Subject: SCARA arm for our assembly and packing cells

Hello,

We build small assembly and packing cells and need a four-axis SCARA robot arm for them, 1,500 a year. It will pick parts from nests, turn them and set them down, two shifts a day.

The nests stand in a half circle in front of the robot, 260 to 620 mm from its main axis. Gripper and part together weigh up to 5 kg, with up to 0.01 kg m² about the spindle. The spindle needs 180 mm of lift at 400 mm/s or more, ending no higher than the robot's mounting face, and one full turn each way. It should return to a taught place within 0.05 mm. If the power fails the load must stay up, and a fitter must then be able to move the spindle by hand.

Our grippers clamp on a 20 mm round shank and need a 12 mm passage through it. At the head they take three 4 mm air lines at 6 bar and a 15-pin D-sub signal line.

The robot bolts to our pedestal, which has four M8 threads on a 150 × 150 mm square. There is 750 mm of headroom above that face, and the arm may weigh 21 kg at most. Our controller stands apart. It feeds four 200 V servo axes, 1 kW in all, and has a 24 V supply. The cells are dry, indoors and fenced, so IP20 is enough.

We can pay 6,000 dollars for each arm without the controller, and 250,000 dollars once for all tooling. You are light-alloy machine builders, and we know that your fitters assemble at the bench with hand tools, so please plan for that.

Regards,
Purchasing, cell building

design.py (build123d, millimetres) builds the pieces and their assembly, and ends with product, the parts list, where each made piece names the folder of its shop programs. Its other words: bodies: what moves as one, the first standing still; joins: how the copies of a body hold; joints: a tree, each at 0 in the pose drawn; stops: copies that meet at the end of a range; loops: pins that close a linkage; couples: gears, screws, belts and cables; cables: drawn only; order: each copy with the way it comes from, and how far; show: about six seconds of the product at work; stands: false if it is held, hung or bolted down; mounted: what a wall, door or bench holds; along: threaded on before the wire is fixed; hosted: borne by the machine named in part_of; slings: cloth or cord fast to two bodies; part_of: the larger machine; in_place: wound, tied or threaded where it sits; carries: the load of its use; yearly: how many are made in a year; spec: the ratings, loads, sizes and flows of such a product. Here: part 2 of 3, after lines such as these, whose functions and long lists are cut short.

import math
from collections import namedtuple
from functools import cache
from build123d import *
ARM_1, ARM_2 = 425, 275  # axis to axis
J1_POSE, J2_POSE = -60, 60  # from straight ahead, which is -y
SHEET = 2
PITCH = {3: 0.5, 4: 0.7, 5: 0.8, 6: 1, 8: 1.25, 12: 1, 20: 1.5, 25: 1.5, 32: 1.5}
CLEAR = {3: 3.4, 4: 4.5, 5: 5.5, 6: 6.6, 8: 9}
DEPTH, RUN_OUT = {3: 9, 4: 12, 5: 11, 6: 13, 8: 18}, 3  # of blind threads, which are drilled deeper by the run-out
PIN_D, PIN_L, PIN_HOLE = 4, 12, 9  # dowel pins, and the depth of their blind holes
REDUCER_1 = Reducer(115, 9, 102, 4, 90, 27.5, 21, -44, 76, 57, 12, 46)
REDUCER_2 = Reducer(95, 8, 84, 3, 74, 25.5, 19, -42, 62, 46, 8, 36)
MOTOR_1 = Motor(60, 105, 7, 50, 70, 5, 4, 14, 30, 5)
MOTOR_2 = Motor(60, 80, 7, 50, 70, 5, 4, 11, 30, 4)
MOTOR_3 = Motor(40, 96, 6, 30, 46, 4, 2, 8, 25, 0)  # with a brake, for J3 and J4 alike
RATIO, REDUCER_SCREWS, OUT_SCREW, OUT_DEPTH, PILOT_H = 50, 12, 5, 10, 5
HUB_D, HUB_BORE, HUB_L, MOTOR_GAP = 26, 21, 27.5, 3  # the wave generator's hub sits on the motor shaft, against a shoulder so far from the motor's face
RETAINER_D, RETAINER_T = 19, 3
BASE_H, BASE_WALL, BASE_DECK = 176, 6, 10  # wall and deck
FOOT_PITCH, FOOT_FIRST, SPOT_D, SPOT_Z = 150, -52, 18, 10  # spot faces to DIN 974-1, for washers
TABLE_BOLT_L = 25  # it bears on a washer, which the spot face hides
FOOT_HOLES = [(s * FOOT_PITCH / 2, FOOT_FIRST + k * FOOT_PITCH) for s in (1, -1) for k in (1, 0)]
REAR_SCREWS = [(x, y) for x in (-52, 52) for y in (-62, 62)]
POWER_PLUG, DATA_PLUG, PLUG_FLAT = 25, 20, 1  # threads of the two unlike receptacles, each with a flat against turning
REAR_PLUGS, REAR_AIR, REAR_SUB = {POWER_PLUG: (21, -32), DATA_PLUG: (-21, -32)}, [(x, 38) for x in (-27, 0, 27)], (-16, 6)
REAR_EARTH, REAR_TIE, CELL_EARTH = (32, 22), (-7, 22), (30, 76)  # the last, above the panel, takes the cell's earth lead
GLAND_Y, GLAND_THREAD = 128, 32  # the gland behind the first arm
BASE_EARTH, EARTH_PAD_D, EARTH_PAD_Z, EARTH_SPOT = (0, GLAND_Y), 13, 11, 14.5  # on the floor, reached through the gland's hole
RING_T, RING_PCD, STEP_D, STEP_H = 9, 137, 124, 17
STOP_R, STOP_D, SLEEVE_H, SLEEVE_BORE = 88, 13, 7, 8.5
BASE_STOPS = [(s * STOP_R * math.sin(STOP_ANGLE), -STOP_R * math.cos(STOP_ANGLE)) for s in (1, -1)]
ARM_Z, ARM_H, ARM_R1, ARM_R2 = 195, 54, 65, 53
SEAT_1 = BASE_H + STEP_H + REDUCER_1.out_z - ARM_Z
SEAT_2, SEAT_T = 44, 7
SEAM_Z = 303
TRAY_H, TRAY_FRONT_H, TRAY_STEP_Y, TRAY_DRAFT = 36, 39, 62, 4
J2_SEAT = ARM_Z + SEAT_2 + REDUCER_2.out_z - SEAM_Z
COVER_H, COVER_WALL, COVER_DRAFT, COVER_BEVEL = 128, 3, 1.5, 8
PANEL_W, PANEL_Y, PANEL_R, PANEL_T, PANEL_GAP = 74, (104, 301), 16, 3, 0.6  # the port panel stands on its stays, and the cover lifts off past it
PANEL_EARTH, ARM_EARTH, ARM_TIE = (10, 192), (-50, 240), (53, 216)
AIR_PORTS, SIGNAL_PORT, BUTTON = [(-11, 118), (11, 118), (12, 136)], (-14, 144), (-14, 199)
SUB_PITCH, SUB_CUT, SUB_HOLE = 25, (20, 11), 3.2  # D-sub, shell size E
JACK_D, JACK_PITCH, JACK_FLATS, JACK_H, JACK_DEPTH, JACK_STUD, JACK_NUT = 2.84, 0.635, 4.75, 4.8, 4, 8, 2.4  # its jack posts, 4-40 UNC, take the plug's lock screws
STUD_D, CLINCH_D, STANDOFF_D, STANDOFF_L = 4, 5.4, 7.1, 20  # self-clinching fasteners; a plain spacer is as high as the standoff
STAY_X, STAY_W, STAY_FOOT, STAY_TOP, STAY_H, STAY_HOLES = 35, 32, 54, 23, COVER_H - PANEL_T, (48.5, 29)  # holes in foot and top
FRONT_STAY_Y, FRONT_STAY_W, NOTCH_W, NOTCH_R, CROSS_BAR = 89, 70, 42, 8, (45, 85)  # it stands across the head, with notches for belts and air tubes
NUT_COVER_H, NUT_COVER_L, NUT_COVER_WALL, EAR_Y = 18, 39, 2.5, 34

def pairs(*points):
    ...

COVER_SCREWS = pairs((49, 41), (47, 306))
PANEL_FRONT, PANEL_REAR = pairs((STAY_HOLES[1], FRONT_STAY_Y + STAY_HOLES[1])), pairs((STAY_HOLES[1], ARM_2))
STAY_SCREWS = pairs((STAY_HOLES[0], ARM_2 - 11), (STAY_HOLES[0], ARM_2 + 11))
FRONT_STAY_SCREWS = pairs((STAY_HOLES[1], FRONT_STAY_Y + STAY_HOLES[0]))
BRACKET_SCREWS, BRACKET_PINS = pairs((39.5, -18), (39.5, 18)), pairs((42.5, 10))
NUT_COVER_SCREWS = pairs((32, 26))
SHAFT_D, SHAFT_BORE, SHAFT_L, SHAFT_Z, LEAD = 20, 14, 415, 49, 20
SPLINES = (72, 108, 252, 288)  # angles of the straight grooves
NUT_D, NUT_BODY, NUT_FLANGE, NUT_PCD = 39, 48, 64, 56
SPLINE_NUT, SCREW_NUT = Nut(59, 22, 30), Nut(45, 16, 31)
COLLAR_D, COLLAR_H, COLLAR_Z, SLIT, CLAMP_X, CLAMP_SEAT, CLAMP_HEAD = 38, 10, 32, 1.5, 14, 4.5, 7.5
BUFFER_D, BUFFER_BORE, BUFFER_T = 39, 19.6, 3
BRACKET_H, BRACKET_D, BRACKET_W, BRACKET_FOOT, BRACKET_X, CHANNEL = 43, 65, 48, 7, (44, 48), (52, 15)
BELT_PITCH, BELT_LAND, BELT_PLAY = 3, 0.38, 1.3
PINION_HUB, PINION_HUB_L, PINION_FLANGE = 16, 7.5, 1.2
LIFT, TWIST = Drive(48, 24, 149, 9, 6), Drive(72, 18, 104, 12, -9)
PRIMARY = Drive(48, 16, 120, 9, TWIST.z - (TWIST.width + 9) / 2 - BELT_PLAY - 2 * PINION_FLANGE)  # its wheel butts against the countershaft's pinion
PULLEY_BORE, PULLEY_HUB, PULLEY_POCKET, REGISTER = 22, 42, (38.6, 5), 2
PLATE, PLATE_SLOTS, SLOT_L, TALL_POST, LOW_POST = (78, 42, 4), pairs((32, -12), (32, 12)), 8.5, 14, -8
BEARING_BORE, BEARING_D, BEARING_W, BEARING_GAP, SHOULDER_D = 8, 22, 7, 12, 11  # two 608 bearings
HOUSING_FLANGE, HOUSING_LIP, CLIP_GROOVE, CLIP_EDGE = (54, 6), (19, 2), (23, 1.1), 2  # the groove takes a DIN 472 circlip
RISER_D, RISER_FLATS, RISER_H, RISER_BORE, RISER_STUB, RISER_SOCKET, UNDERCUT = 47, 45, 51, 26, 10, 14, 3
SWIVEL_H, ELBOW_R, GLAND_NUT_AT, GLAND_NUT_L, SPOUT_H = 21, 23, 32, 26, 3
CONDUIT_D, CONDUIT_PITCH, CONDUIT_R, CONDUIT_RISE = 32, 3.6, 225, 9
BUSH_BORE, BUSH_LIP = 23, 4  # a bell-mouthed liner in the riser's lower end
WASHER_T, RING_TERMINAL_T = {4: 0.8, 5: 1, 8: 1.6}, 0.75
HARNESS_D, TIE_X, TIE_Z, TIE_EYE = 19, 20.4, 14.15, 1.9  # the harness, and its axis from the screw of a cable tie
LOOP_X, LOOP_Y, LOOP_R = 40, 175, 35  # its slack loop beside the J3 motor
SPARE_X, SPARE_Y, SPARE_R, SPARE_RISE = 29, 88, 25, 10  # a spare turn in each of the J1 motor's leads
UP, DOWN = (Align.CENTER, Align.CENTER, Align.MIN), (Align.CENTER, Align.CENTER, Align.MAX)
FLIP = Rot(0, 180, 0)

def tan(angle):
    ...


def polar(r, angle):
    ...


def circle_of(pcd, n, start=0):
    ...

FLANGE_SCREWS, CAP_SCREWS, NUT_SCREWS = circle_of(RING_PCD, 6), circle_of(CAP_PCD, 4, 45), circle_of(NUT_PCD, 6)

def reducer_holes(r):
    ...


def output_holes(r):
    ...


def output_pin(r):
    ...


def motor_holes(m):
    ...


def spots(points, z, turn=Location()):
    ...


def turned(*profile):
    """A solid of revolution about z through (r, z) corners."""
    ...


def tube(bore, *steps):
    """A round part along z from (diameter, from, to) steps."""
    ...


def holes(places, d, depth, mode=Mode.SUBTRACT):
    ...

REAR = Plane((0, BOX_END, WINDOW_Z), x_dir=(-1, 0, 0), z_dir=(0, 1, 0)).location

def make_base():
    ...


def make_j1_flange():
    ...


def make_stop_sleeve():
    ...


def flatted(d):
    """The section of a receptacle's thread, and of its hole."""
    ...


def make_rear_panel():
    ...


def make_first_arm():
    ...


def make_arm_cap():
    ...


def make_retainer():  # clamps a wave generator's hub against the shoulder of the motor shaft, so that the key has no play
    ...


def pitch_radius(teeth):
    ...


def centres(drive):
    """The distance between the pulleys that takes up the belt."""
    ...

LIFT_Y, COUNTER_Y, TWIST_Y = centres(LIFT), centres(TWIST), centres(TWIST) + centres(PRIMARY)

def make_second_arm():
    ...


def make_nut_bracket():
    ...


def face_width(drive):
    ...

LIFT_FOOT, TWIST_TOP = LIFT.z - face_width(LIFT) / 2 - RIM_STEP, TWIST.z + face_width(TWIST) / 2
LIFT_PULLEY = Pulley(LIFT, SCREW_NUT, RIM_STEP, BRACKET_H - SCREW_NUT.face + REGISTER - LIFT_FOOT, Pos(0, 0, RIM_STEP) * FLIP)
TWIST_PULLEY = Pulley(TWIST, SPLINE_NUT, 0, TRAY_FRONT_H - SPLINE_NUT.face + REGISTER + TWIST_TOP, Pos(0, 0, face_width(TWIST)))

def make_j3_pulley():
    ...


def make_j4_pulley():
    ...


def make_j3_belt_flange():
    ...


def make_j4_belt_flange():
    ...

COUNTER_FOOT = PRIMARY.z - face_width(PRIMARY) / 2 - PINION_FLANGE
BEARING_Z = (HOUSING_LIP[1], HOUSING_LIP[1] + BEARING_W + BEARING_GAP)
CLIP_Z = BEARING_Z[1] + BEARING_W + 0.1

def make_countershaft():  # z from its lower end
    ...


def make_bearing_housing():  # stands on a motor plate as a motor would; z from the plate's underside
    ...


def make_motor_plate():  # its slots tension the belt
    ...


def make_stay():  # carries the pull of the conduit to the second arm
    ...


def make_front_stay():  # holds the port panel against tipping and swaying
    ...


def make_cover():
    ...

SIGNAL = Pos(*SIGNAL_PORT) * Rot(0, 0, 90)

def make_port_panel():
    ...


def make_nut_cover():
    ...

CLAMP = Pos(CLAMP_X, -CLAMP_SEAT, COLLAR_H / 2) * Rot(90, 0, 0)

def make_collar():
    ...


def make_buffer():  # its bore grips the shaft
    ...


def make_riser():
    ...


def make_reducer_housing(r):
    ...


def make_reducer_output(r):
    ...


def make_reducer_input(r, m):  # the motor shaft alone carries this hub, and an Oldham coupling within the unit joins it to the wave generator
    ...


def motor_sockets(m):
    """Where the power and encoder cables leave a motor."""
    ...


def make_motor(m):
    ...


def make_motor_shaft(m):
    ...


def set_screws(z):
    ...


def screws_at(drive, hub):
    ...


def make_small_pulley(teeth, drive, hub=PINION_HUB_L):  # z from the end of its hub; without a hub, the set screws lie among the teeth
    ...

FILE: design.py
def belt_point(drive, s, h):
    """The point s along the belt from the front of the large pulley, and h outside its pitch line."""
    big, small, c = pitch_radius(drive.big), pitch_radius(drive.small), centres(drive)
    if s > drive.belt * BELT_PITCH / 2:
        x, y = belt_point(drive, drive.belt * BELT_PITCH - s, h)
        return -x, y
    wrap, run = math.acos((small - big) / c), math.sqrt(c**2 - (big - small) ** 2)
    straight = min(max(s - big * wrap, 0), run)
    turn = min(s / big, wrap) + max(s - big * wrap - run, 0) / small
    r = big + (small - big) * straight / run + h
    return r * math.sin(turn), c * straight / run - r * math.cos(turn)

def make_belt(drive):
    tooth = ((-0.9, 0), (-0.74, 0.7), (-0.25, 1.1), (0.25, 1.1), (0.74, 0.7), (0.9, 0))
    length, big, small = drive.belt * BELT_PITCH, pitch_radius(drive.big), pitch_radius(drive.small)
    inside = [belt_point(drive, (k * BELT_PITCH + u) % length, -BELT_LAND - h) for k in range(drive.belt) for u, h in tooth]
    wrap = math.acos((small - big) / centres(drive))
    a, b, c, d, e, f = (belt_point(drive, s, 0.8) for s in (length - big * wrap, 0, big * wrap, length / 2 - small * (math.pi - wrap), length / 2, length / 2 + small * (math.pi - wrap)))
    with BuildLine() as back:
        ThreePointArc(a, b, c)
        Line(c, d)
        ThreePointArc(d, e, f)
        Line(f, a)
    return Pos(0, 0, -drive.width / 2) * extrude(Face(back.wire(), [Wire.make_polygon(inside)]), drive.width, dir=(0, 0, 1))


def make_shaft():  # the ball track runs out at the top, where the screw nut is wound on; the grooves are plain arcs
    r, start = SHAFT_D / 2, 40.5
    with BuildPart() as turn:
        with BuildSketch(Plane.XZ):
            with Locations((r + 0.4, 0)):
                Circle(1.7)
        sweep(path=Edge.make_helix(LEAD, LEAD, r), is_frenet=True)
    with BuildPart() as p:
        add(tube(SHAFT_BORE, (SHAFT_D, 0, SHAFT_L)))
        chamfer(p.edges().filter_by(GeomType.CIRCLE), 0.6)
        holes(spots([polar(r + 0.7, a) for a in SPLINES], SHAFT_L), 3, SHAFT_L)
        with Locations((0, -r, 14)):  # flat for the tool's set screw
            Box(SHAFT_D, 2, 10, mode=Mode.SUBTRACT)
        for k in range(math.ceil((SHAFT_L - start) / LEAD)):
            add(Pos(0, 0, start + k * LEAD) * turn.part, mode=Mode.SUBTRACT)
    return p.part


@cache
def make_nut_ring():
    with BuildPart() as p:
        add(tube(NUT_D + 0.2, (NUT_FLANGE, -6, 0), (NUT_BODY - 0.02, 0, 13)))
        holes(spots(NUT_SCREWS, 0), CLEAR[4], 6)
    return p.part


def make_nut(nut, ball_rows=()):
    with BuildPart() as p:
        add(tube(SHAFT_D + 0.06, (NUT_D, nut.face - nut.length, nut.face)))
        chamfer(p.edges().filter_by(GeomType.CIRCLE), 0.5)
        holes(spots(circle_of(nut.pcd, 4), nut.face), 4, 9)
        for angle in ball_rows:
            with Locations((*polar(SHAFT_D / 2 + 0.7, angle), nut.face - 5)):
                Cylinder(1.47, nut.length - 10, align=DOWN)
    return p.part


@cache
def make_swivel():
    with BuildPart() as p:
        add(tube(RISER_BORE, (GLAND_THREAD, -10, 0), (44, 0, 13), (42, 13, 14), (45, 14, 19), (41, 19, SWIVEL_H)))
        with BuildSketch():
            RegularPolygon(RISER_D / 2, 8, major_radius=False, rotation=22.5)
            Circle(RISER_BORE / 2, mode=Mode.SUBTRACT)
        extrude(amount=8)
        holes([Pos(0, 0, SWIVEL_H)], 32.2, 14)
    return p.part


ELBOW_MOUTH = Pos(GLAND_NUT_AT, 0, ELBOW_R) * Rot(0, 90, 0)


def make_elbow():
    with BuildPart() as p:
        with BuildSketch():
            Circle(16.5)
        revolve(axis=Axis((ELBOW_R, 0, 0), (0, 1, 0)), revolution_arc=90)
        with BuildSketch(Plane(ELBOW_MOUTH.position, x_dir=(0, 0, 1), z_dir=(0, 1, 0))) as dome:
            Polygon((0, -15), (24, -15), (24, 0), (21, 0), (21, 12), (0, 12), align=None)
            fillet(dome.vertices().sort_by_distance((24, -15))[0], 9)
        revolve(axis=Axis(ELBOW_MOUTH.position, (1, 0, 0)))
        Cylinder(16, 13.8, align=DOWN)
        with BuildLine(Plane.XZ):
            FilletPolyline((0, -14), (0, ELBOW_R), (GLAND_NUT_AT + 12, ELBOW_R), radius=ELBOW_R)
        with BuildSketch(Plane.XY.offset(-14)):
            Circle(RISER_BORE / 2)
        sweep(mode=Mode.SUBTRACT)
        holes([ELBOW_MOUTH * Pos(0, 0, 12)], CONDUIT_D + 0.2, 12)
    return p.part


def make_spout():  # turns in the gland on the base, so that J1 doesn't wring the conduit
    with BuildPart() as p:
        add(tube(RISER_BORE, (32, -13.8, 0), (46, 0, SPOUT_H), (42, SPOUT_H, SPOUT_H + 12)))
        holes([Pos(0, 0, SPOUT_H + 12)], CONDUIT_D + 0.2, 12)
    return p.part


@cache
def make_gland_nut():
    with BuildPart() as p:
        add(turned((21, 0), (24.5, 0), (24.5, 18), (22.5, 22), (19, GLAND_NUT_L), (CONDUIT_D / 2 - 0.1, GLAND_NUT_L), (CONDUIT_D / 2 - 0.1, 16), (21, 14)))
        with Locations((0, 0, 3)):
            with PolarLocations(24.5, 16):
                Box(2.4, 5.5, GLAND_NUT_L, align=UP, mode=Mode.SUBTRACT)
    return p.part


def conduit_path():
    """From the elbow to the gland, in the upright plane through both."""
    top = ELBOW_Z + ELBOW_R + CONDUIT_RISE
    with BuildLine(Plane.XZ) as line:
        lead = Line((GLAND_NUT_AT, top - CONDUIT_RISE), (130, top - CONDUIT_RISE))
        Spline(lead @ 1, (SPAN - CONDUIT_R, top), tangents=((1, 0), (1, 0)))
        RadiusArc((SPAN - CONDUIT_R, top), (SPAN, top - CONDUIT_R), CONDUIT_R)
        Line((SPAN, top - CONDUIT_R), (SPAN, BASE_H + SWIVEL_H + SPOUT_H))
    return line.wire()


def make_conduit():
    path, r = conduit_path(), CONDUIT_D / 2
    n = round(path.length / CONDUIT_PITCH)

    def hoop(t, radius):
        return Wire.make_circle(radius, Plane(path @ t, x_dir=(0, 1, 0), z_dir=path % t))
    ribs = [hoop((k + u) / n, r - h) for k in range(n) for u, h in ((0, 0), (0.45, 0), (0.72, 1.8))] + [hoop(1, r)]
    bore = [hoop(k / n, RISER_BORE / 2 + 0.5) for k in [*range(0, n, 4), n]]
    skins = [Shell.make_loft(hoops, ruled=True) for hoops in (ribs, bore)]
    return Solid(Shell([*skins[0].faces(), *skins[1].faces(), *(Face(ribs[k], [bore[k]]) for k in (0, -1))]))


@cache
def make_lock_nut(d, flats, h):
    with BuildPart() as p:
        with BuildSketch():
            RegularPolygon(flats / 2, 6, major_radius=False)
            Circle(d / 2, mode=Mode.SUBTRACT)
        extrude(amount=h)
        Cone(0.48 * flats + h * tan(60), 0.48 * flats, h, align=UP, mode=Mode.INTERSECT)
    return p.part


@cache
def make_nyloc():
    with BuildPart() as p:
        with BuildSketch():
            RegularPolygon(3.5, 6, major_radius=False)
        extrude(amount=3.2)
        Cylinder(3.3, 5, align=UP)
        Hole(2)
    return p.part


@cache
def make_jack_post():
    with BuildPart() as p:
        with BuildSketch():
            RegularPolygon(JACK_FLATS / 2, 6, major_radius=False)
        extrude(amount=JACK_H)
        Cylinder(JACK_D / 2, JACK_STUD, align=DOWN)
        holes([Pos(0, 0, JACK_H)], JACK_D, JACK_DEPTH)
    return p.part


@cache
def make_pin():
    with BuildPart() as p:
        Cylinder(PIN_D / 2, PIN_L, align=UP)
        chamfer(p.edges().filter_by(GeomType.CIRCLE), 0.4)
    return p.part


def make_circlip():
    r = CLIP_GROOVE[0] / 2
    with BuildPart() as p:
        with BuildSketch():
            Circle(r)
            with Locations((0, -0.5)):
                Circle(r - 2, mode=Mode.SUBTRACT)
            with Locations(*pairs((4.5, -8.1))):
                Circle(2)
                Circle(1, mode=Mode.SUBTRACT)
            Rectangle(5.1, 2 * r, align=(Align.CENTER, Align.MAX), mode=Mode.SUBTRACT)
        extrude(amount=1)
    return p.part


def make_end_bush():  # z from the riser's end
    with BuildPart() as p:
        add(tube(BUSH_BORE, (GLAND_THREAD + 1, -BUSH_LIP, 0), (RISER_BORE, 0, 15)))
        fillet(p.edges().group_by(Axis.Z)[0].sort_by(SortBy.RADIUS)[0], BUSH_LIP)
    return p.part


WIRE = Pos(0, 0, 1.65) * Rot(0, 90, 0)  # the axis of a ring terminal's barrel


@cache
def make_ring_terminal():
    with BuildPart() as p:
        with BuildSketch():
            Circle(4)
            Rectangle(6.8, 2.8, align=(Align.MIN, Align.CENTER))
            Circle(2.15, mode=Mode.SUBTRACT)
        extrude(amount=RING_TERMINAL_T)
        add(WIRE * tube(1.8, (3.3, 6.2, 11)))
    return p.part


@cache
def make_terminal_sleeve():
    with BuildPart() as p:
        add(WIRE * tube(3.36, (4.3, 7, 17)))
        fillet(p.edges().filter_by(GeomType.CIRCLE).group_by(Axis.X)[-1].sort_by(SortBy.RADIUS)[-1], 0.2)
    return p.part


BUNDLE = Plane((TIE_X, 0, TIE_Z), x_dir=(0, 0, 1), z_dir=(1, 0, 0)).location  # a cable tie's own frame, from the seat of its eye


@cache
def make_cable_tie():  # round a bundle that runs along y
    r, strap, head, eye = HARNESS_D / 2, 1.3, (8, 10.6, 5.6), 5.3
    with BuildPart() as p:
        with Locations((-r - strap / 2, 0, -r - head[2] / 2)):
            Box(*head)
            fillet(p.edges().filter_by(Axis.Z), 1.6)
            Box(2 * strap, 5.4, head[2], mode=Mode.SUBTRACT)
            Box(strap, 4.8, head[2])
        with BuildSketch(Plane.XZ):
            Circle(r + strap)
            Rectangle(r + strap, r + strap, align=Align.MAX)
            Circle(r, mode=Mode.SUBTRACT)
            Rectangle(r, r, align=Align.MAX, mode=Mode.SUBTRACT)
        extrude(amount=2.4, both=True)
        with BuildSketch(Plane((-TIE_Z, 0, -TIE_X), (0, 1, 0), (1, 0, 0))):
            Circle(eye)
            Rectangle(1.4 * eye, eye + 1, align=(Align.CENTER, Align.MIN))
            Circle(eye / 2, mode=Mode.SUBTRACT)
        extrude(amount=TIE_EYE)
    return p.part


@cache
def make_air_union():
    return tube(4, (9, -16, -9), (12, -9, 0), (13.5, 0, 1), (11, 1, 6), (6, 6, 6.8), (9.5, 6.8, 8))


def make_brake_button():
    with BuildPart() as p:
        add(tube(0, (12, -18, 0), (14, 0, 9)))
        with Locations((0, 0, 5)):  # the button lies between two guards
            Box(8, 14, 4, align=UP, mode=Mode.SUBTRACT)
        Cylinder(3.5, 6, align=UP)
    return p.part


@cache
def make_signal_socket():
    with BuildPart() as p:
        Box(31, 12.5, 1, align=UP)
        Box(SUB_CUT[0] - 3, SUB_CUT[1] - 1, 8, align=DOWN)
        with BuildSketch():
            Trapezoid(17, 8, 80)
        extrude(amount=6)
        holes(spots(circle_of(SUB_PITCH, 2), 1), 3.1, 1)
    return p.part


def make_receptacle(d):
    with BuildPart() as p:
        extrude(flatted(d), -14)
        add(tube(0, (d + 7, 0, 3), (d + 1, 3, 18)))
        holes([Pos(0, 0, 18)], d - 4, 10)
        with Locations((0, d / 2 - 2, 8)):  # the key that its plug must find
            Box(2.5, 2, 10, align=UP)
    return p.part

@cache
def make_screw(standard, d, length):
    with BuildPart() as p:
        Cylinder(d / 2, length, align=DOWN)
        if standard == "ISO4762":
            top = d
            Cylinder({3: 5.5, 4: 7, 5: 8.5, 6: 10, 8: 13}[d] / 2, top, align=UP)
            chamfer(p.edges().group_by(Axis.Z)[-1], d / 10)
        elif standard == "ISO7045":
            top = {3: 2.4, 4: 3.1}[d]
            Cylinder({3: 5.6, 4: 8}[d] / 2, top, align=UP)
            fillet(p.edges().group_by(Axis.Z)[-1], 0.6 * top)
        else:
            top = 0
            if standard == "ISO10642":
                Cone(d / 2, 1.12 * d, 0.62 * d, align=DOWN)
        with BuildSketch(Plane.XY.offset(top)):
            if standard == "ISO7045":
                Rectangle(d, d / 5)
                Rectangle(d / 5, d)
            else:
                RegularPolygon(d * (0.4 if top else 0.28), 6, major_radius=False)
        extrude(amount=-d / 2, mode=Mode.SUBTRACT)
    return p.part

# ---- Where everything stands

SOLE = Pos(0, 0, TABLE_BOLT_L - SPOT_Z - WASHER_T[8])  # the pedestal's face, into which the table bolt reaches
FLANGE, WINDOW_FACE = SOLE * Pos(0, 0, BASE_H), SOLE * REAR
ARM = SOLE * Pos(0, 0, ARM_Z) * Rot(0, 0, J1_POSE - 90)
ARM_STOP = ARM * Pos(STOP_R, 0) * FLIP
J2_XY = polar(ARM_1, J1_POSE - 90)
HEAD = SOLE * Pos(*J2_XY, SEAM_Z) * Rot(0, 0, J1_POSE + J2_POSE) * Pos(0, -ARM_2)
UNIT_1, UNIT_2 = FLANGE * Pos(0, 0, STEP_H), HEAD * Pos(0, ARM_2, J2_SEAT) * FLIP
INPUT_1, INPUT_2 = UNIT_1 * Pos(0, 0, REDUCER_1.in_z), UNIT_2 * Pos(0, 0, REDUCER_2.in_z)
DRIVE_1, DRIVE_2 = INPUT_1 * Pos(0, 0, -MOTOR_GAP), INPUT_2 * Pos(0, 0, -MOTOR_GAP)
OUTPUT_1, OUTPUT_2 = ARM * Pos(0, 0, SEAT_1 - REDUCER_1.out_z), ARM * Pos(ARM_1, 0, SEAT_2 + REDUCER_2.out_z) * FLIP
RETAINERS = [at * Pos(0, 0, HUB_L) for at in (INPUT_1, INPUT_2)]
PLATES = PLATE_3, PLATE_4, COUNTER = HEAD * Pos(0, LIFT_Y, TALL_POST), HEAD * Pos(0, TWIST_Y, LOW_POST), HEAD * Pos(0, COUNTER_Y, TALL_POST)
DRIVE_3, DRIVE_4 = (at * Pos(0, 0, PLATE[2]) * FLIP * Rot(0, 0, -90) for at in (PLATE_3, PLATE_4))
PHASE_3, PHASE_4, HANG = Rot(0, 0, 90 + 180 / LIFT.small), Rot(0, 0, 90), Rot(180, 0, 0)  # the grooves meet the belts' teeth
PINION_3, PINION_4, PINION_C = (HEAD * Pos(0, y, drive.z) * turn * Pos(0, 0, -face_width(drive) / 2 - PINION_FLANGE - PINION_HUB_L)
                                for y, drive, turn in ((LIFT_Y, LIFT, PHASE_3), (TWIST_Y, PRIMARY, PHASE_4 * HANG), (COUNTER_Y, TWIST, PHASE_4 * HANG)))
WHEEL = HEAD * Pos(0, COUNTER_Y, COUNTER_FOOT) * PHASE_4
SET_SCREWS = [pinion * at for pinion in (PINION_3, PINION_4, PINION_C) for at in set_screws(PINION_HUB_L / 2)] + [WHEEL * at for at in set_screws(screws_at(PRIMARY, 0))]
SPLINE_SEAT, SCREW_SEAT = HEAD * Pos(0, 0, -TRAY_FRONT_H), HEAD * Pos(0, 0, BRACKET_H) * FLIP
PULLEY_3, PULLEY_4 = HEAD * Pos(0, 0, LIFT_FOOT), HEAD * Pos(0, 0, TWIST_TOP) * FLIP
SHAFT = HEAD * Pos(0, 0, SHAFT_Z - SEAM_Z)
COLLARS = [SHAFT * Pos(0, 0, z) * Rot(0, 0, a) for z, a in ((COLLAR_Z, 120), (SHAFT_L - COLLAR_H, 170))]
BUFFER_Z = (COLLAR_Z + COLLAR_H, SHAFT_L - COLLAR_H - BUFFER_T)
RISE = SEAM_Z - TRAY_FRONT_H + SPLINE_NUT.face - SPLINE_NUT.length - SHAFT_Z - BUFFER_Z[0] - BUFFER_T
FALL = SHAFT_Z + BUFFER_Z[1] - SEAM_Z - BRACKET_H + SCREW_NUT.face - SCREW_NUT.length
PORTS, BACK = HEAD * Pos(0, 0, COVER_H), WINDOW_FACE * Pos(0, 0, SHEET)
RISER = PORTS * Pos(0, ARM_2)
ELBOW_Z, SPAN = SEAM_Z + COVER_H + RISER_H + SWIVEL_H, math.dist(J2_XY, (0, GLAND_Y))
BOW = SOLE * Pos(*J2_XY) * Rot(0, 0, math.degrees(math.atan2(GLAND_Y - J2_XY[1], -J2_XY[0])))
ELBOW, GLAND, SPOUT = BOW * Pos(0, 0, ELBOW_Z), FLANGE * Pos(0, GLAND_Y), FLANGE * Pos(0, GLAND_Y, SWIVEL_H)
UNDER = PORTS * Pos(0, 0, -PANEL_T)
SOCKETS = [PORTS * SIGNAL, BACK * Pos(*REAR_SUB)]
STUDS = [PORTS * Pos(*PANEL_EARTH) * FLIP * Rot(0, 0, 90), BACK * Pos(*REAR_EARTH) * FLIP * Rot(0, 0, -90)]
EARTHS = [STUDS[0] * Pos(0, 0, PANEL_T), STUDS[1] * Pos(0, 0, SHEET), HEAD * Pos(*ARM_EARTH) * Rot(0, 0, -90), SOLE * Pos(*BASE_EARTH, EARTH_PAD_Z) * Rot(0, 0, 180)]
RINGS = [at * Pos(0, 0, WASHER_T[4]) for at in EARTHS]  # port panel, rear panel, second arm, base
OUTER_EARTH, POWER_SOCKET, DATA_SOCKET = WINDOW_FACE * Pos(*CELL_EARTH), BACK * Pos(*REAR_PLUGS[POWER_PLUG]), BACK * Pos(*REAR_PLUGS[DATA_PLUG])
SPACER, STANDOFF = HEAD * Pos(*ARM_TIE) * Rot(0, 0, 180), BACK * Pos(*REAR_TIE) * Rot(0, 0, -90) * HANG
TIES = [at * Pos(0, 0, STANDOFF_L) for at in (SPACER, STANDOFF)]
BEHIND_PANEL = Pos(0, 0, -SHEET) * FLIP


def on(frame, points, z=0, turn=Location()):
    return [frame * at for at in spots(points, z, turn)]


UNIONS = on(PORTS, AIR_PORTS) + on(BACK, REAR_AIR)
SOCKET_NUTS = [at for s, t in zip(SOCKETS, (PANEL_T, SHEET)) for at in on(s, circle_of(SUB_PITCH, 2), -t, FLIP)]
JACK_POSTS = [at for s in SOCKETS for at in on(s, circle_of(SUB_PITCH, 2), 1)]
PLATE_BOLTS = [at for plate in PLATES for at in on(plate, PLATE_SLOTS, PLATE[2])]
OUTPUTS = (OUTPUT_1, REDUCER_1), (OUTPUT_2, REDUCER_2)
OUTPUT_BOLTS = [on(at, output_holes(r), r.out_z + SEAT_T) for at, r in OUTPUTS]
PINS = [pin for at, r in OUTPUTS for pin in on(at, output_pin(r), r.out_z - PIN_L / 2)] + on(HEAD, BRACKET_PINS, -PIN_L / 2)
# Cap screws are class 8.8; those of the reducers' housings and outputs, the retainers and the stops are 10.9
CLASS_10_9 = ("J1 reducer screw", "J2 reducer screw", "J1 output screw", "J2 output screw", "Retainer screw", "Base stop", "Arm stop")
# Every screw is locked: by compound, by a nylon patch where it touches plastic, or by its nut
SCREWS = {  # standard, thread, length, places
    "Table bolt": ("ISO4762", 8, TABLE_BOLT_L, on(SOLE, FOOT_HOLES[:1], SPOT_Z + WASHER_T[8])),  # the other three come with the pedestal
    "Flange screw": ("ISO4762", 6, 20, on(FLANGE, FLANGE_SCREWS, RING_T)),
    "Base stop": ("ISO4762", 8, 20, on(FLANGE, BASE_STOPS, SLEEVE_H)),
    "Arm stop": ("ISO4762", 8, 20, [ARM_STOP * Pos(0, 0, SLEEVE_H)]),
    "J1 reducer screw": ("ISO4762", 4, 16, on(UNIT_1, reducer_holes(REDUCER_1), REDUCER_1.flange)),
    "J2 reducer screw": ("ISO4762", 3, 16, on(UNIT_2, reducer_holes(REDUCER_2), REDUCER_2.flange)),
    "J1 output screw": ("ISO4762", OUT_SCREW, 16, [at * Pos(0, 0, WASHER_T[OUT_SCREW]) for at in OUTPUT_BOLTS[0]]),
    "J2 output screw": ("ISO4762", OUT_SCREW, 16, [at * Pos(0, 0, WASHER_T[OUT_SCREW]) for at in OUTPUT_BOLTS[1]]),
    "Retainer screw": ("ISO4762", 4, 12, [at * Pos(0, 0, RETAINER_T) for at in RETAINERS]),
    "J1 motor screw": ("ISO4762", 5, 16, on(DRIVE_1, motor_holes(MOTOR_1), -MOTOR_1.flange, FLIP)),
    "J2 motor screw": ("ISO4762", 5, 16, on(DRIVE_2, motor_holes(MOTOR_2), -MOTOR_2.flange, FLIP)),
    "J3 motor screw": ("ISO4762", 4, 10, on(DRIVE_3, motor_holes(MOTOR_3), -MOTOR_3.flange, FLIP)),
    "J4 motor screw": ("ISO4762", 4, 10, on(DRIVE_4, motor_holes(MOTOR_3), -MOTOR_3.flange, FLIP)),
    "Housing screw": ("ISO4762", 4, 10, on(COUNTER, motor_holes(MOTOR_3), PLATE[2] + HOUSING_FLANGE[1])),
    "Plate screw": ("ISO4762", 4, 12, [at * Pos(0, 0, WASHER_T[4]) for at in PLATE_BOLTS]),
    "Set screw": ("ISO4026", 4, 4, SET_SCREWS),
    "Spline ring screw": ("ISO4762", 4, 16, on(SPLINE_SEAT, NUT_SCREWS, -6, FLIP)),
    "Screw ring screw": ("ISO4762", 4, 16, on(SCREW_SEAT, NUT_SCREWS, -6, FLIP)),
    "J3 pulley screw": ("ISO4762", 4, 30, on(PULLEY_3, circle_of(SCREW_NUT.pcd, 4), PULLEY_POCKET[1], FLIP)),
    "J4 pulley screw": ("ISO4762", 4, 16, on(PULLEY_4, circle_of(SPLINE_NUT.pcd, 4), PULLEY_POCKET[1], FLIP)),
    "Bracket screw": ("ISO4762", 4, 16, on(HEAD, BRACKET_SCREWS, BRACKET_FOOT)),
    "Stay screw": ("ISO4762", 4, 10, on(HEAD, STAY_SCREWS + FRONT_STAY_SCREWS, SHEET)),
    "Collar screw": ("ISO4762", 4, 12, [at * CLAMP for at in COLLARS]),
    "Cover screw": ("ISO7045", 4, 12, on(HEAD, COVER_SCREWS, COVER_WALL)),
    "Nut cover screw": ("ISO7045", 3, 8, on(SPLINE_SEAT, NUT_COVER_SCREWS, -NUT_COVER_WALL, FLIP)),
    "Port panel screw": ("ISO7045", 4, 10, on(PORTS, PANEL_FRONT + PANEL_REAR)),
    "Rear panel screw": ("ISO7045", 4, 10, on(BACK, REAR_SCREWS)),
    "Earth screw": ("ISO4762", 4, 10, [at * Pos(0, 0, RING_TERMINAL_T) for at in RINGS[2:]] + [OUTER_EARTH * Pos(0, 0, WASHER_T[4])]),
    "Spacer screw": ("ISO4762", 5, 30, [TIES[0] * Pos(0, 0, TIE_EYE + WASHER_T[5])]),
    "Tie screw": ("ISO4762", 5, 10, [TIES[1] * Pos(0, 0, TIE_EYE + WASHER_T[5])]),
    "Cap screw": ("ISO10642", 3, 8, on(ARM, CAP_SCREWS, ARM_H)),
}


def screws(name):
    return [at * make_screw(*SCREWS[name][:3]) for at in SCREWS[name][3]]


if __name__ == "__main__":
    plate, stay, sleeve = make_motor_plate(), make_stay(), make_stop_sleeve()
    washer, m5_washer, table_washer = tube(4.3, (9, 0, WASHER_T[4])), tube(5.3, (10, 0, WASHER_T[5])), tube(8.4, (16, 0, WASHER_T[8]))
    clinch_nut, retainer = tube(4, (CLINCH_D, -0.9, 0), (7.9, 0, 2)), make_retainer()
    inner_ring, outer_ring = tube(BEARING_BORE, (12.5, 0, BEARING_W)), tube(12.6, (BEARING_D, 0, BEARING_W))
    stud, standoff = tube(0, (STUD_D, 0, 10)), tube(5, (STANDOFF_D, 0, STANDOFF_L))
    assembly = Compound(children=[
        SOLE * make_base(),  # Base-1
        FLANGE * make_j1_flange(),  # J1 flange-1
        *[at * sleeve for at in on(FLANGE, BASE_STOPS) + [ARM_STOP]],  # Stop sleeve
        WINDOW_FACE * make_rear_panel(),  # Rear panel-1
        ARM * make_first_arm(),  # First arm-1
        ARM * Pos(0, 0, ARM_H - SHEET) * make_arm_cap(),  # Arm cap-1
        HEAD * make_second_arm(),  # Second arm-1
        HEAD * make_cover(),  # Cover-1
        SPLINE_SEAT * make_nut_cover(),  # Nut cover-1
        UNDER * make_port_panel(),  # Port panel-1
        RISER * make_riser(),  # Riser-1
        *[HEAD * Pos(0, ARM_2) * Rot(0, 0, a) * stay for a in (0, 180)],  # Stay
        HEAD * Pos(0, FRONT_STAY_Y) * Rot(0, 0, 90) * make_front_stay(),  # Front stay-1
        HEAD * make_nut_bracket(),  # Nut bracket-1
        *[at * plate for at in PLATES],  # Motor plate
        *[at * retainer for at in RETAINERS],  # Retainer
        PULLEY_3 * make_j3_pulley(),  # J3 pulley-1
        PULLEY_4 * make_j4_pulley(),  # J4 pulley-1
        PULLEY_3 * LIFT_PULLEY.rim * make_j3_belt_flange(),  # J3 belt flange-1
        PULLEY_4 * TWIST_PULLEY.rim * make_j4_belt_flange(),  # J4 belt flange-1
        WHEEL * make_countershaft(),  # Countershaft-1
        COUNTER * make_bearing_housing(),  # Bearing housing-1
        *[at * make_collar() for at in COLLARS],  # Collar
        *[SHAFT * Pos(0, 0, z) * make_buffer() for z in BUFFER_Z],  # Buffer
        UNIT_1 * make_reducer_housing(REDUCER_1),  # J1 reducer housing-1
        OUTPUT_1 * make_reducer_output(REDUCER_1),  # J1 reducer output-1
        UNIT_1 * make_reducer_input(REDUCER_1, MOTOR_1),  # J1 reducer input-1
        UNIT_2 * make_reducer_housing(REDUCER_2),  # J2 reducer housing-1
        OUTPUT_2 * make_reducer_output(REDUCER_2),  # J2 reducer output-1
        UNIT_2 * make_reducer_input(REDUCER_2, MOTOR_2),  # J2 reducer input-1
        DRIVE_1 * make_motor(MOTOR_1),  # J1 motor-1
        DRIVE_1 * make_motor_shaft(MOTOR_1),  # J1 motor shaft-1
        DRIVE_2 * make_motor(MOTOR_2),  # J2 motor-1
        DRIVE_2 * make_motor_shaft(MOTOR_2),  # J2 motor shaft-1
        DRIVE_3 * make_motor(MOTOR_3),  # J3 motor-1
        PLATE_3 * Pos(0, 0, PLATE[2]) * PHASE_3 * HANG * make_motor_shaft(MOTOR_3),  # J3 motor shaft-1
        DRIVE_4 * make_motor(MOTOR_3),  # J4 motor-1
        PLATE_4 * Pos(0, 0, PLATE[2]) * PHASE_4 * HANG * make_motor_shaft(MOTOR_3),  # J4 motor shaft-1
        PINION_3 * make_small_pulley(LIFT.small, LIFT),  # J3 motor pulley-1
        PINION_4 * make_small_pulley(PRIMARY.small, PRIMARY),  # J4 motor pulley-1
        WHEEL * make_small_pulley(PRIMARY.big, PRIMARY, hub=0),  # Countershaft wheel-1
        PINION_C * make_small_pulley(TWIST.small, TWIST),  # Countershaft pinion-1
        *[COUNTER * Pos(0, 0, z) * inner_ring for z in BEARING_Z],  # Bearing inner ring
        *[COUNTER * Pos(0, 0, z) * outer_ring for z in BEARING_Z],  # Bearing outer ring
        COUNTER * Pos(0, 0, CLIP_Z) * make_circlip(),  # Circlip-1
        HEAD * Pos(0, 0, LIFT.z) * make_belt(LIFT),  # J3 belt-1
        HEAD * Pos(0, 0, TWIST.z) * make_belt(TWIST),  # J4 belt-1
        HEAD * Pos(0, COUNTER_Y, PRIMARY.z) * make_belt(PRIMARY),  # J4 motor belt-1
        SHAFT * make_shaft(),  # Shaft-1
        SPLINE_SEAT * make_nut_ring(),  # Spline nut ring-1
        SPLINE_SEAT * make_nut(SPLINE_NUT, SPLINES),  # Spline nut-1
        SCREW_SEAT * make_nut_ring(),  # Screw nut ring-1
        SCREW_SEAT * make_nut(SCREW_NUT),  # Screw nut-1
        RISER * Pos(0, 0, RISER_H) * make_swivel(),  # Swivel-1
        ELBOW * make_elbow(),  # Elbow-1
        GLAND * make_swivel(),  # Gland-1
        SPOUT * make_spout(),  # Spout-1
        *[at * make_gland_nut() for at in (SPOUT * Pos(0, 0, SPOUT_H), ELBOW * ELBOW_MOUTH)],  # Gland nut
        BOW * make_conduit(),  # Conduit-1
        UNDER * Pos(0, ARM_2) * FLIP * make_lock_nut(32, 36, 4),  # Riser nut-1
        RISER * Pos(0, 0, -RISER_STUB) * make_end_bush(),  # End bush-1

        *[at * make_air_union() for at in UNIONS],  # Air union
        PORTS * Pos(*BUTTON) * make_brake_button(),  # Brake button-1
        *[at * FLIP * make_lock_nut(12, 15, 2.5) for at in on(UNDER, AIR_PORTS + [BUTTON]) + on(WINDOW_FACE, REAR_AIR)],  # Panel nut
        *[at * make_signal_socket() for at in SOCKETS],  # Signal socket
        *[at * make_jack_post() for at in JACK_POSTS],  # Jack post

        *[at * make_lock_nut(JACK_D, JACK_FLATS, JACK_NUT) for at in SOCKET_NUTS],  # Socket nut
        POWER_SOCKET * make_receptacle(POWER_PLUG),  # Power receptacle-1
        DATA_SOCKET * make_receptacle(DATA_PLUG),  # Encoder receptacle-1
        POWER_SOCKET * BEHIND_PANEL * make_lock_nut(POWER_PLUG, 30, 3.5),  # Power receptacle nut-1
        DATA_SOCKET * BEHIND_PANEL * make_lock_nut(DATA_PLUG, 24, 3.5),  # Encoder receptacle nut-1
        *[at * clinch_nut for at in on(HEAD, PANEL_REAR + PANEL_FRONT, STAY_H - SHEET, FLIP)],  # Clinch nut
        *[at * make_pin() for at in PINS],  # Dowel
        *[at * washer for at in PLATE_BOLTS],  # Washer
        *[at * m5_washer for bolts in OUTPUT_BOLTS for at in bolts],  # Output washer
        SOLE * Pos(*FOOT_HOLES[0], SPOT_Z) * table_washer,  # Table washer-1
        *[at * stud for at in STUDS],  # Earth stud
        *[at * washer for at in EARTHS + [OUTER_EARTH]],  # Earth washer
        *[at * make_ring_terminal() for at in RINGS],  # Ring terminal
        *[at * make_terminal_sleeve() for at in RINGS],  # Terminal sleeve
        *[at * Pos(0, 0, RING_TERMINAL_T) * make_nyloc() for at in RINGS[:2]],  # Earth nut
        STANDOFF * standoff,  # Standoff-1
        SPACER * tube(5.3, (10, 0, STANDOFF_L)),  # Spacer-1
        *[at * BUNDLE * make_cable_tie() for at in TIES],  # Cable tie
        *[at * Pos(0, 0, TIE_EYE) * m5_washer for at in TIES],  # Tie washer
        *screws("Table bolt"),  # Table bolt
        *screws("Flange screw"),  # Flange screw
        *screws("Base stop"),  # Base stop
        *screws("Arm stop"),  # Arm stop
        *screws("J1 reducer screw"),  # J1 reducer screw
        *screws("J2 reducer screw"),  # J2 reducer screw
        *screws("J1 output screw"),  # J1 output screw
        *screws("J2 output screw"),  # J2 output screw
        *screws("Retainer screw"),  # Retainer screw
        *screws("J1 motor screw"),  # J1 motor screw
        *screws("J2 motor screw"),  # J2 motor screw
        *screws("J3 motor screw"),  # J3 motor screw
        *screws("J4 motor screw"),  # J4 motor screw
        *screws("Housing screw"),  # Housing screw
        *screws("Plate screw"),  # Plate screw
        *screws("Set screw"),  # Set screw
        *screws("Spline ring screw"),  # Spline ring screw
        *screws("Screw ring screw"),  # Screw ring screw
        *screws("J3 pulley screw"),  # J3 pulley screw
        *screws("J4 pulley screw"),  # J4 pulley screw
        *screws("Bracket screw"),  # Bracket screw
        *screws("Stay screw"),  # Stay screw
        *screws("Collar screw"),  # Collar screw
        *screws("Cover screw"),  # Cover screw
        *screws("Nut cover screw"),  # Nut cover screw
        *screws("Port panel screw"),  # Port panel screw
        *screws("Rear panel screw"),  # Rear panel screw
        *screws("Earth screw"),  # Earth screw
        *screws("Spacer screw"),  # Spacer screw
        *screws("Tie screw"),  # Tie screw
        *screws("Cap screw"),  # Cap screw
    ])


# ---- The product

def made(name, material, finish, **more):
    return {name: {"folder": name.lower().replace(" ", "_"), "material": material, "finish": finish, **more}}


def bought(name, what, material, finish, grams, *threads, **more):
    return {name: {"bought": what, "material": material, "finish": finish, "grams": grams, "threads": [t for group in threads for t in group], **more}}


def thread(d, start, end, male=False, at=((0, 0),), pitch=None):
    return [{"male": male, "d": d, "pitch": pitch or PITCH[d], "from": [x, y, start], "to": [x, y, end]} for x, y in at]


def reducer_unit(joint, r, m, what, grams):
    what = f"sealed strain wave reducer {what}, crossed roller output, wave generator with Oldham hub for a keyed {m.shaft} mm shaft"
    return (bought(f"{joint} reducer housing", what, "alloy steel", "grey steel", grams[0])
            | bought(f"{joint} reducer output", what, "bearing steel", "bright steel", grams[1], thread(OUT_SCREW, r.out_z, r.out_z - OUT_DEPTH, at=output_holes(r)))
            | bought(f"{joint} reducer input", what, "alloy steel", "bright steel", grams[2]))


def motor_unit(joint, m, what, grams):
    what = f"AC servo motor 200 V {what}, battery-free absolute encoder, thermal protector"
    return (bought(f"{joint} motor", what, "aluminium", "black paint", grams[0])
            | bought(f"{joint} motor shaft", what, "steel", "bright steel", grams[1], thread(4, m.shaft_l, m.shaft_l - DEPTH[4]) if m.key else []))


def small_pulley(name, teeth, drive, grams, hub=PINION_HUB_L):
    z = screws_at(drive, hub)
    threads = [{"male": False, "d": 4, "pitch": PITCH[4], "from": [x, y, z], "to": [2 * x, 2 * y, z]} for x, y in ((4, 0), (0, 4))]
    return bought(name, f"timing pulley 3GT, {teeth} teeth, {drive.width} mm belt, bore 8", "aluminium 6061", "aluminium", grams, threads)


def belt(name, drive, grams):
    what = f"timing belt 3GT, 3 mm pitch, glass cords, {drive.width} wide, endless, {drive.belt * BELT_PITCH} long, {drive.belt} teeth"
    return bought(name, what, "rubber", "black rubber", grams, flexible=True)


def earthing_nut(name, d, flats, h, grams):  # its teeth cut through the coat: it locks, and bonds what it holds to the earthed panel
    return bought(name, f"EMC lock nut M{d}x1.5 with cutting teeth, {flats} across flats, {h} high", "brass", "nickel", grams, thread(d, 0, h))


def nut_unit(name, nut, what, grams, *threads):
    return (bought(f"{name} ring", what, "bearing steel", "grey steel", 150)
            | bought(name, what, "bearing steel", "bright steel", grams, thread(4, nut.face, nut.face - 9, at=circle_of(nut.pcd, 4)), *threads))


def every(*names):
    return [f"{name}-{k + 1}" for name in names for k in range(len(SCREWS[name][3]))]


def some(name, *numbers):
    return [f"{name}-{k}" for k in numbers]


def one(*names):
    return [f"{name}-1" for name in names]


def hinge(name, parent, body, at, **more):
    return {"name": name, "type": "hinge", "on": parent, "moves": body, "at": list(at.position), "axis": [0, 0, 1], **more}


def put(copies, way=(0, 0, 1), travel=40, **more):
    return {"put": copies, "from": list(way), "travel": travel, **more}


def earthing(k, way, fastener):
    return [put(some("Earth washer", k), way, 15), put(some("Ring terminal", k) + some("Terminal sleeve", k), way, 15), put([fastener], way, 15)]


def tied(k, way, screw):
    return [put(copies, way) for copies in (some("Cable tie", k), some("Tie washer", k), one(screw))]


def tightened(*numbers):
    return [put(some("Set screw", k), Plane(SET_SCREWS[k - 1]).z_dir, 30) for k in numbers]


STROKE = [-FALL * 360 / LEAD, RISE * 360 / LEAD]  # as the angle by which the shaft turns in the screw nut
ABOVE, BELOW, BEHIND, AHEAD = (0, 0, 1), (0, 0, -1), (0, 1, 0), (0, -1, 0)
STAYS = {"Stay-1": [1], "Stay-2": [2], "Front stay-1": [3, 4]}  # with their clinch nuts
WHITE = "#ecece8 paint"  # on the sheet pieces it is a powder coat, as is the riser's black
CAST = "aluminium A356"  # heat treated to T6 before it is cut
ELBOW_UNIT, GLAND_UNIT = (f"swivel {kind} M32x1.5 for corrugated conduit 32" for kind in ("elbow", "gland"))
BRAKED = "150 W 0.48 N m, 40 flange, spring-applied 24 V brake 0.48 N m"
TERMINAL = "crimp ring terminal M4, red, 0.5-1.5 mm2"
PANEL_NUTS, REAR_NUTS = some("Panel nut", 1, 2, 3, 4), some("Panel nut", 5, 6, 7)
PLATE_WASHERS, J1_WASHERS, J2_WASHERS = some("Washer", *range(1, 13)), some("Output washer", *range(1, 13)), some("Output washer", *range(13, 21))


def point(frame, *xyz):
    return (frame * Pos(*xyz)).position


def run(body, *points):
    return [[body, list(Vector(p))] for p in points]


def lead(kind, body, *points, then=()):
    return {"d": kind[0], "finish": kind[1], "through": run(body, *points) + list(then)}


def motor_leads(body, frame, m, starts, *via):
    return [lead(kind, body, start, *via, point(frame, x, y + 6, z - 10), point(frame, x, y, z)) for kind, start, (x, y, z) in zip((POWER, DATA), starts, motor_sockets(m))]


def spare_turn(plug):
    """Slack ahead of a receptacle, to draw the rear panel off and reach the J1 motor's plugs."""
    side = math.copysign(1, plug.X)
    return [(side * (SPARE_X - x), SPARE_Y - y, plug.Z - side * SPARE_RISE * a / 360) for a in range(0, 361, 45) for x, y in [polar(SPARE_R, a)]]


def inlet_lead(kind, start):
    """Along the rear panel, past the cable tie, and by a half turn into the harness."""
    radius = (start - (0, 8, 0) - (start.X, BASE_END.Y, BASE_END.Z)) / 2
    turn = [BASE_END + radius * (1 + u) - (20 + radius.length * v, 0, 0) for a in (45, 90, 135, 180) for u, v in [polar(1, a)]]
    return lead(kind, "frame", start, start - (4, 7, 0), *turn, BASE_END)


def earth_lead(body, ring, *points):
    return lead(GROUND, body, *[point(ring * WIRE, 0, 0, along) for along in (10, 17, 27)], *points)


# Amplifiers, fuses and the emergency stop stand in a separate controller; its power and encoder plugs differ in size
POWER, DATA, AIR, GROUND, HARNESS = (5, "black rubber"), (4, "grey rubber"), (4, "#2f6fd0 plastic"), (2.5, "#6aa832 plastic"), (HARNESS_D, "black rubber")
PLUGS = [point(at, 0, 0, -14) for at in (POWER_SOCKET, DATA_SOCKET)]
INLETS = [(POWER, PLUGS[0]), (GROUND, PLUGS[0]), (DATA, PLUGS[1]), (DATA, point(BACK, *REAR_SUB, -8)), *[(AIR, point(BACK, x, y, -16)) for x, y in REAR_AIR]]
OUTLETS = [(DATA, (*SIGNAL_PORT, -8)), *[(AIR, (x, y, -16)) for x, y in AIR_PORTS]]
HEAD_TIE, HEAD_END, BASE_TIE, BASE_END = (point(tie, TIE_X, y, TIE_Z) for tie in TIES for y in (8, -15))
BASE_LOOP = [(33, GLAND_Y, BASE_TIE.Z), (45, GLAND_Y - 24, BASE_TIE.Z + 4), (28, GLAND_Y - 42, BASE_TIE.Z + 24), point(GLAND, 8, -22, -42)]  # slack to draw the rear panel off
FLOOR_LOOP = [point(SOLE, -SPARE_X - x, SPARE_Y - y, z) for a, z in ((-45, 13), (0, 14), (60, 16), (120, 19), (180, 24)) for x, y in [polar(SPARE_R, a)]]  # the same for the base's earth lead
BOWED = [point(BOW, *(conduit_path() @ (k / 16))) for k in range(16, -1, -1)]
HEAD_LOOP = [point(RISER, *p) for p in ((0, 0, RISER_H / 2), (0, 0, -6), (4, -5, -22), (16, -18, -31), (32, -36, -31))]  # takes up the swing of J2
HEAD_LOOP += [point(HEAD, LOOP_X, LOOP_Y + y, STANDOFF_L + TIE_Z + LOOP_R + z) for y, z in (polar(LOOP_R, a) for a in range(90, 271, 45))]
CROSSING = [point(HEAD, x, ARM_2 - 34.5, z) for x, z in ((22, 40), (0, 45), (-24, 52))]  # between the J4 and J2 motors
CABLES = [
    *[motor_leads("frame", DRIVE_1, MOTOR_1, PLUGS, *spare_turn(plug))[k] for k, plug in enumerate(PLUGS)],
    *[inlet_lead(kind, start) for kind, start in INLETS],
    *[earth_lead("frame", ring, *slack, PLUGS[0] - (0, 15, 0), PLUGS[0]) for ring, slack in ((RINGS[1], []), (RINGS[3], FLOOR_LOOP))],
    lead(HARNESS, "frame", BASE_END, BASE_TIE, *BASE_LOOP, point(GLAND, 0, 0, -BASE_DECK - 4), GLAND.position,
         then=run("spout", *BOWED[:11]) + run("elbow", *BOWED[11:], point(ELBOW, 7, 0, ELBOW_R - 7), ELBOW.position) + run("second arm", *HEAD_LOOP, HEAD_TIE, HEAD_END)),
    *motor_leads("second arm", DRIVE_2, MOTOR_2, [HEAD_END] * 2, *CROSSING[:2], *[point(RISER, *p) for p in ((-22, -35, -55), (-23, -25, -41), (-16, 32, -42))]),
    *[c for at in (DRIVE_3, DRIVE_4) for c in motor_leads("second arm", at, MOTOR_3, [HEAD_END] * 2, *CROSSING, point(HEAD, -42, TWIST_Y + 12, 62))],
    earth_lead("second arm", RINGS[0], point(RISER, 10, -37, -26), CROSSING[0] + (0, 0, 20), HEAD_END),
    earth_lead("second arm", RINGS[2], point(HEAD, -42, TWIST_Y + 6, 30), *CROSSING[::-1], HEAD_END),
    lead(DATA, "second arm", HEAD_END, *CROSSING, point(HEAD, -28, TWIST_Y + 16, 95), point(PORTS, *BUTTON, -28), point(PORTS, *BUTTON, -18)),
    *[lead(kind, "second arm", HEAD_END, *CROSSING, point(HEAD, -46, TWIST_Y, 70), point(PORTS, -42, 146, -40), point(PORTS, x - 6, 138, -32), point(PORTS, x, y, z - 9), point(PORTS, x, y, z))
      for kind, (x, y, z) in OUTLETS],
]

product = {
    "name": "SCARA robot arm",
    "yearly": 1500,
    "pieces": (
        made("Base", CAST, WHITE) | made("First arm", CAST, WHITE) | made("Second arm", CAST, WHITE) | made("Nut bracket", CAST, "aluminium")
        | made("Cover", "ABS V0", "#f1f1ee plastic") | made("Nut cover", "ABS", "#f1f1ee plastic")
        | made("J1 flange", "aluminium 6061-T6", "aluminium") | made("Riser", "aluminium 6061-T6", "#141414 paint")
        | made("J3 pulley", "aluminium 6061-T6", "aluminium", set=True) | made("J4 pulley", "aluminium 6061-T6", "aluminium", set=True)
        | made("J3 belt flange", "aluminium 5052-H32", "aluminium") | made("J4 belt flange", "aluminium 5052-H32", "aluminium")
        | made("Retainer", "steel C45", "blackened steel") | made("Countershaft", "steel C45", "blackened steel") | made("Bearing housing", "aluminium 6061-T6", "aluminium")
        | made("Collar", "steel C45", "chrome") | made("Stop sleeve", "free-cutting steel 11SMnPb30", "nickel")
        | made("Rear panel", "aluminium 5052-H32", WHITE) | made("Port panel", "mild steel S235", WHITE) | made("Arm cap", "aluminium 5052-H32", WHITE)
        | made("Motor plate", "mild steel S235", "zinc steel") | made("Stay", "steel DC01", "zinc steel") | made("Front stay", "steel DC01", "zinc steel")
        | made("Buffer", "rubber", "#d4a548 plastic")  # cast urethane
        | reducer_unit("J1", REDUCER_1, MOTOR_1, "25, 50 to 1, 39 N m", (1428, 450, 170)) | reducer_unit("J2", REDUCER_2, MOTOR_2, "20, 50 to 1, 25 N m", (938, 290, 150))
        | motor_unit("J1", MOTOR_1, "400 W 1.27 N m, 60 flange, keyed shaft", (1120, 85)) | motor_unit("J2", MOTOR_2, "200 W 0.64 N m, 60 flange, keyed shaft", (770, 55))
        | motor_unit("J3", MOTOR_3, BRAKED, (630, 28)) | motor_unit("J4", MOTOR_3, BRAKED, (630, 28))
        | small_pulley("J3 motor pulley", LIFT.small, LIFT, 14) | small_pulley("J4 motor pulley", PRIMARY.small, PRIMARY, 7)
        | small_pulley("Countershaft wheel", PRIMARY.big, PRIMARY, 52, hub=0) | small_pulley("Countershaft pinion", TWIST.small, TWIST, 9)
        | belt("J3 belt", LIFT, 9) | belt("J4 belt", TWIST, 8) | belt("J4 motor belt", PRIMARY, 7)
        | bought("Circlip", "bore circlip DIN 472 22 x 1, groove 23 x 1.1", "spring steel", "blackened spring steel", 1, flexible=True)
        | bought("Shaft", "ball screw spline shaft 20 x 20, bore 14, 415 long, hardened and ground", "bearing steel", "bright steel", 470,
                 thread(SHAFT_D, COLLAR_Z + COLLAR_H, SHAFT_L, True, pitch=LEAD))
        | nut_unit("Spline nut", SPLINE_NUT, "rotary ball spline nut 20 in its flanged bearing, 66 N m", 330)
        | nut_unit("Screw nut", SCREW_NUT, "rotary ball screw nut 20 x 20 in its flanged bearing, 7.3 kN", 250,
                   thread(SHAFT_D, SCREW_NUT.face, SCREW_NUT.face - SCREW_NUT.length, pitch=LEAD))
        | bought("Swivel", ELBOW_UNIT, "PA6", "black plastic", 26, thread(32, 0, -10, True))
        | bought("Elbow", ELBOW_UNIT, "PA6", "black plastic", 55,
                 [{"male": True, "d": 42, "pitch": 2, "from": [GLAND_NUT_AT, 0, ELBOW_R], "to": [GLAND_NUT_AT + 12, 0, ELBOW_R]}])
        | bought("Gland", GLAND_UNIT, "PA6", "black plastic", 26, thread(32, 0, -10, True))
        | bought("Spout", GLAND_UNIT, "PA6", "black plastic", 16, thread(42, SPOUT_H, SPOUT_H + 12, True, pitch=2))
        | bought("Gland nut", "clamping nut for corrugated conduit 32", "PA6", "black plastic", 22, thread(42, 0, 14, pitch=2))
        | bought("Conduit", "corrugated polyamide conduit 32", "PA6", "black plastic", 90, flexible=True)
        | bought("End bush", "push-in conduit end bush for a 26 bore, bell mouth", "PA6", "black plastic", 3)
        | earthing_nut("Riser nut", GLAND_THREAD, 36, 4, 11) | earthing_nut("Power receptacle nut", POWER_PLUG, 30, 3.5, 8) | earthing_nut("Encoder receptacle nut", DATA_PLUG, 24, 3.5, 5)
        | bought("Panel nut", "hex lock nut M12x1, 15 across flats, 2.5 high", "brass", "nickel", 2, thread(12, 0, 2.5))
        | bought("Air union", "push-in bulkhead union M12x1, 4 mm tube, 10 bar", "brass", "nickel", 12, thread(12, 0, -9, True))
        | bought("Brake button", "guarded panel push button 12 mm, momentary, 24 V 2 A", "PA6", "black plastic", 6, thread(12, 0, -12, True))
        | bought("Signal socket", "D-sub socket, shell E, 15 pins", "steel", "nickel", 8)
        | bought("Jack post", "D-sub female jack post 4-40 UNC, 4.8 high, stud 8", "steel", "nickel", 0.9,
                 thread(JACK_D, 0, -JACK_STUD, True, pitch=JACK_PITCH), thread(JACK_D, JACK_H, JACK_H - JACK_DEPTH, pitch=JACK_PITCH))
        | bought("Socket nut", "small pattern hex nut 4-40 UNC", "steel", "nickel", 0.3, thread(JACK_D, 0, JACK_NUT, pitch=JACK_PITCH))
        | bought("Power receptacle", "keyed circular panel receptacle M25x1.5, 24 pins, 250 V 7 A", "brass", "nickel", 60, thread(POWER_PLUG, 0, -14, True))
        | bought("Encoder receptacle", "keyed circular panel receptacle M20x1.5, 19 pins, shielded, 60 V 3 A", "brass", "nickel", 38, thread(DATA_PLUG, 0, -14, True))
        | bought("Spacer", f"aluminium round spacer M5 x {STANDOFF_L}, plain, outside 10", "aluminium", "plain aluminium", 3.05)
        | bought("Ring terminal", TERMINAL, "copper, tinned", "tin", 0.56) | bought("Terminal sleeve", TERMINAL, "pvc", "red plastic", 0.08)
        | bought("Cable tie", "cable tie 4.8 x 200, screw eye M5, nylon, 220 N", "pa66", "natural white nylon", 1.5)
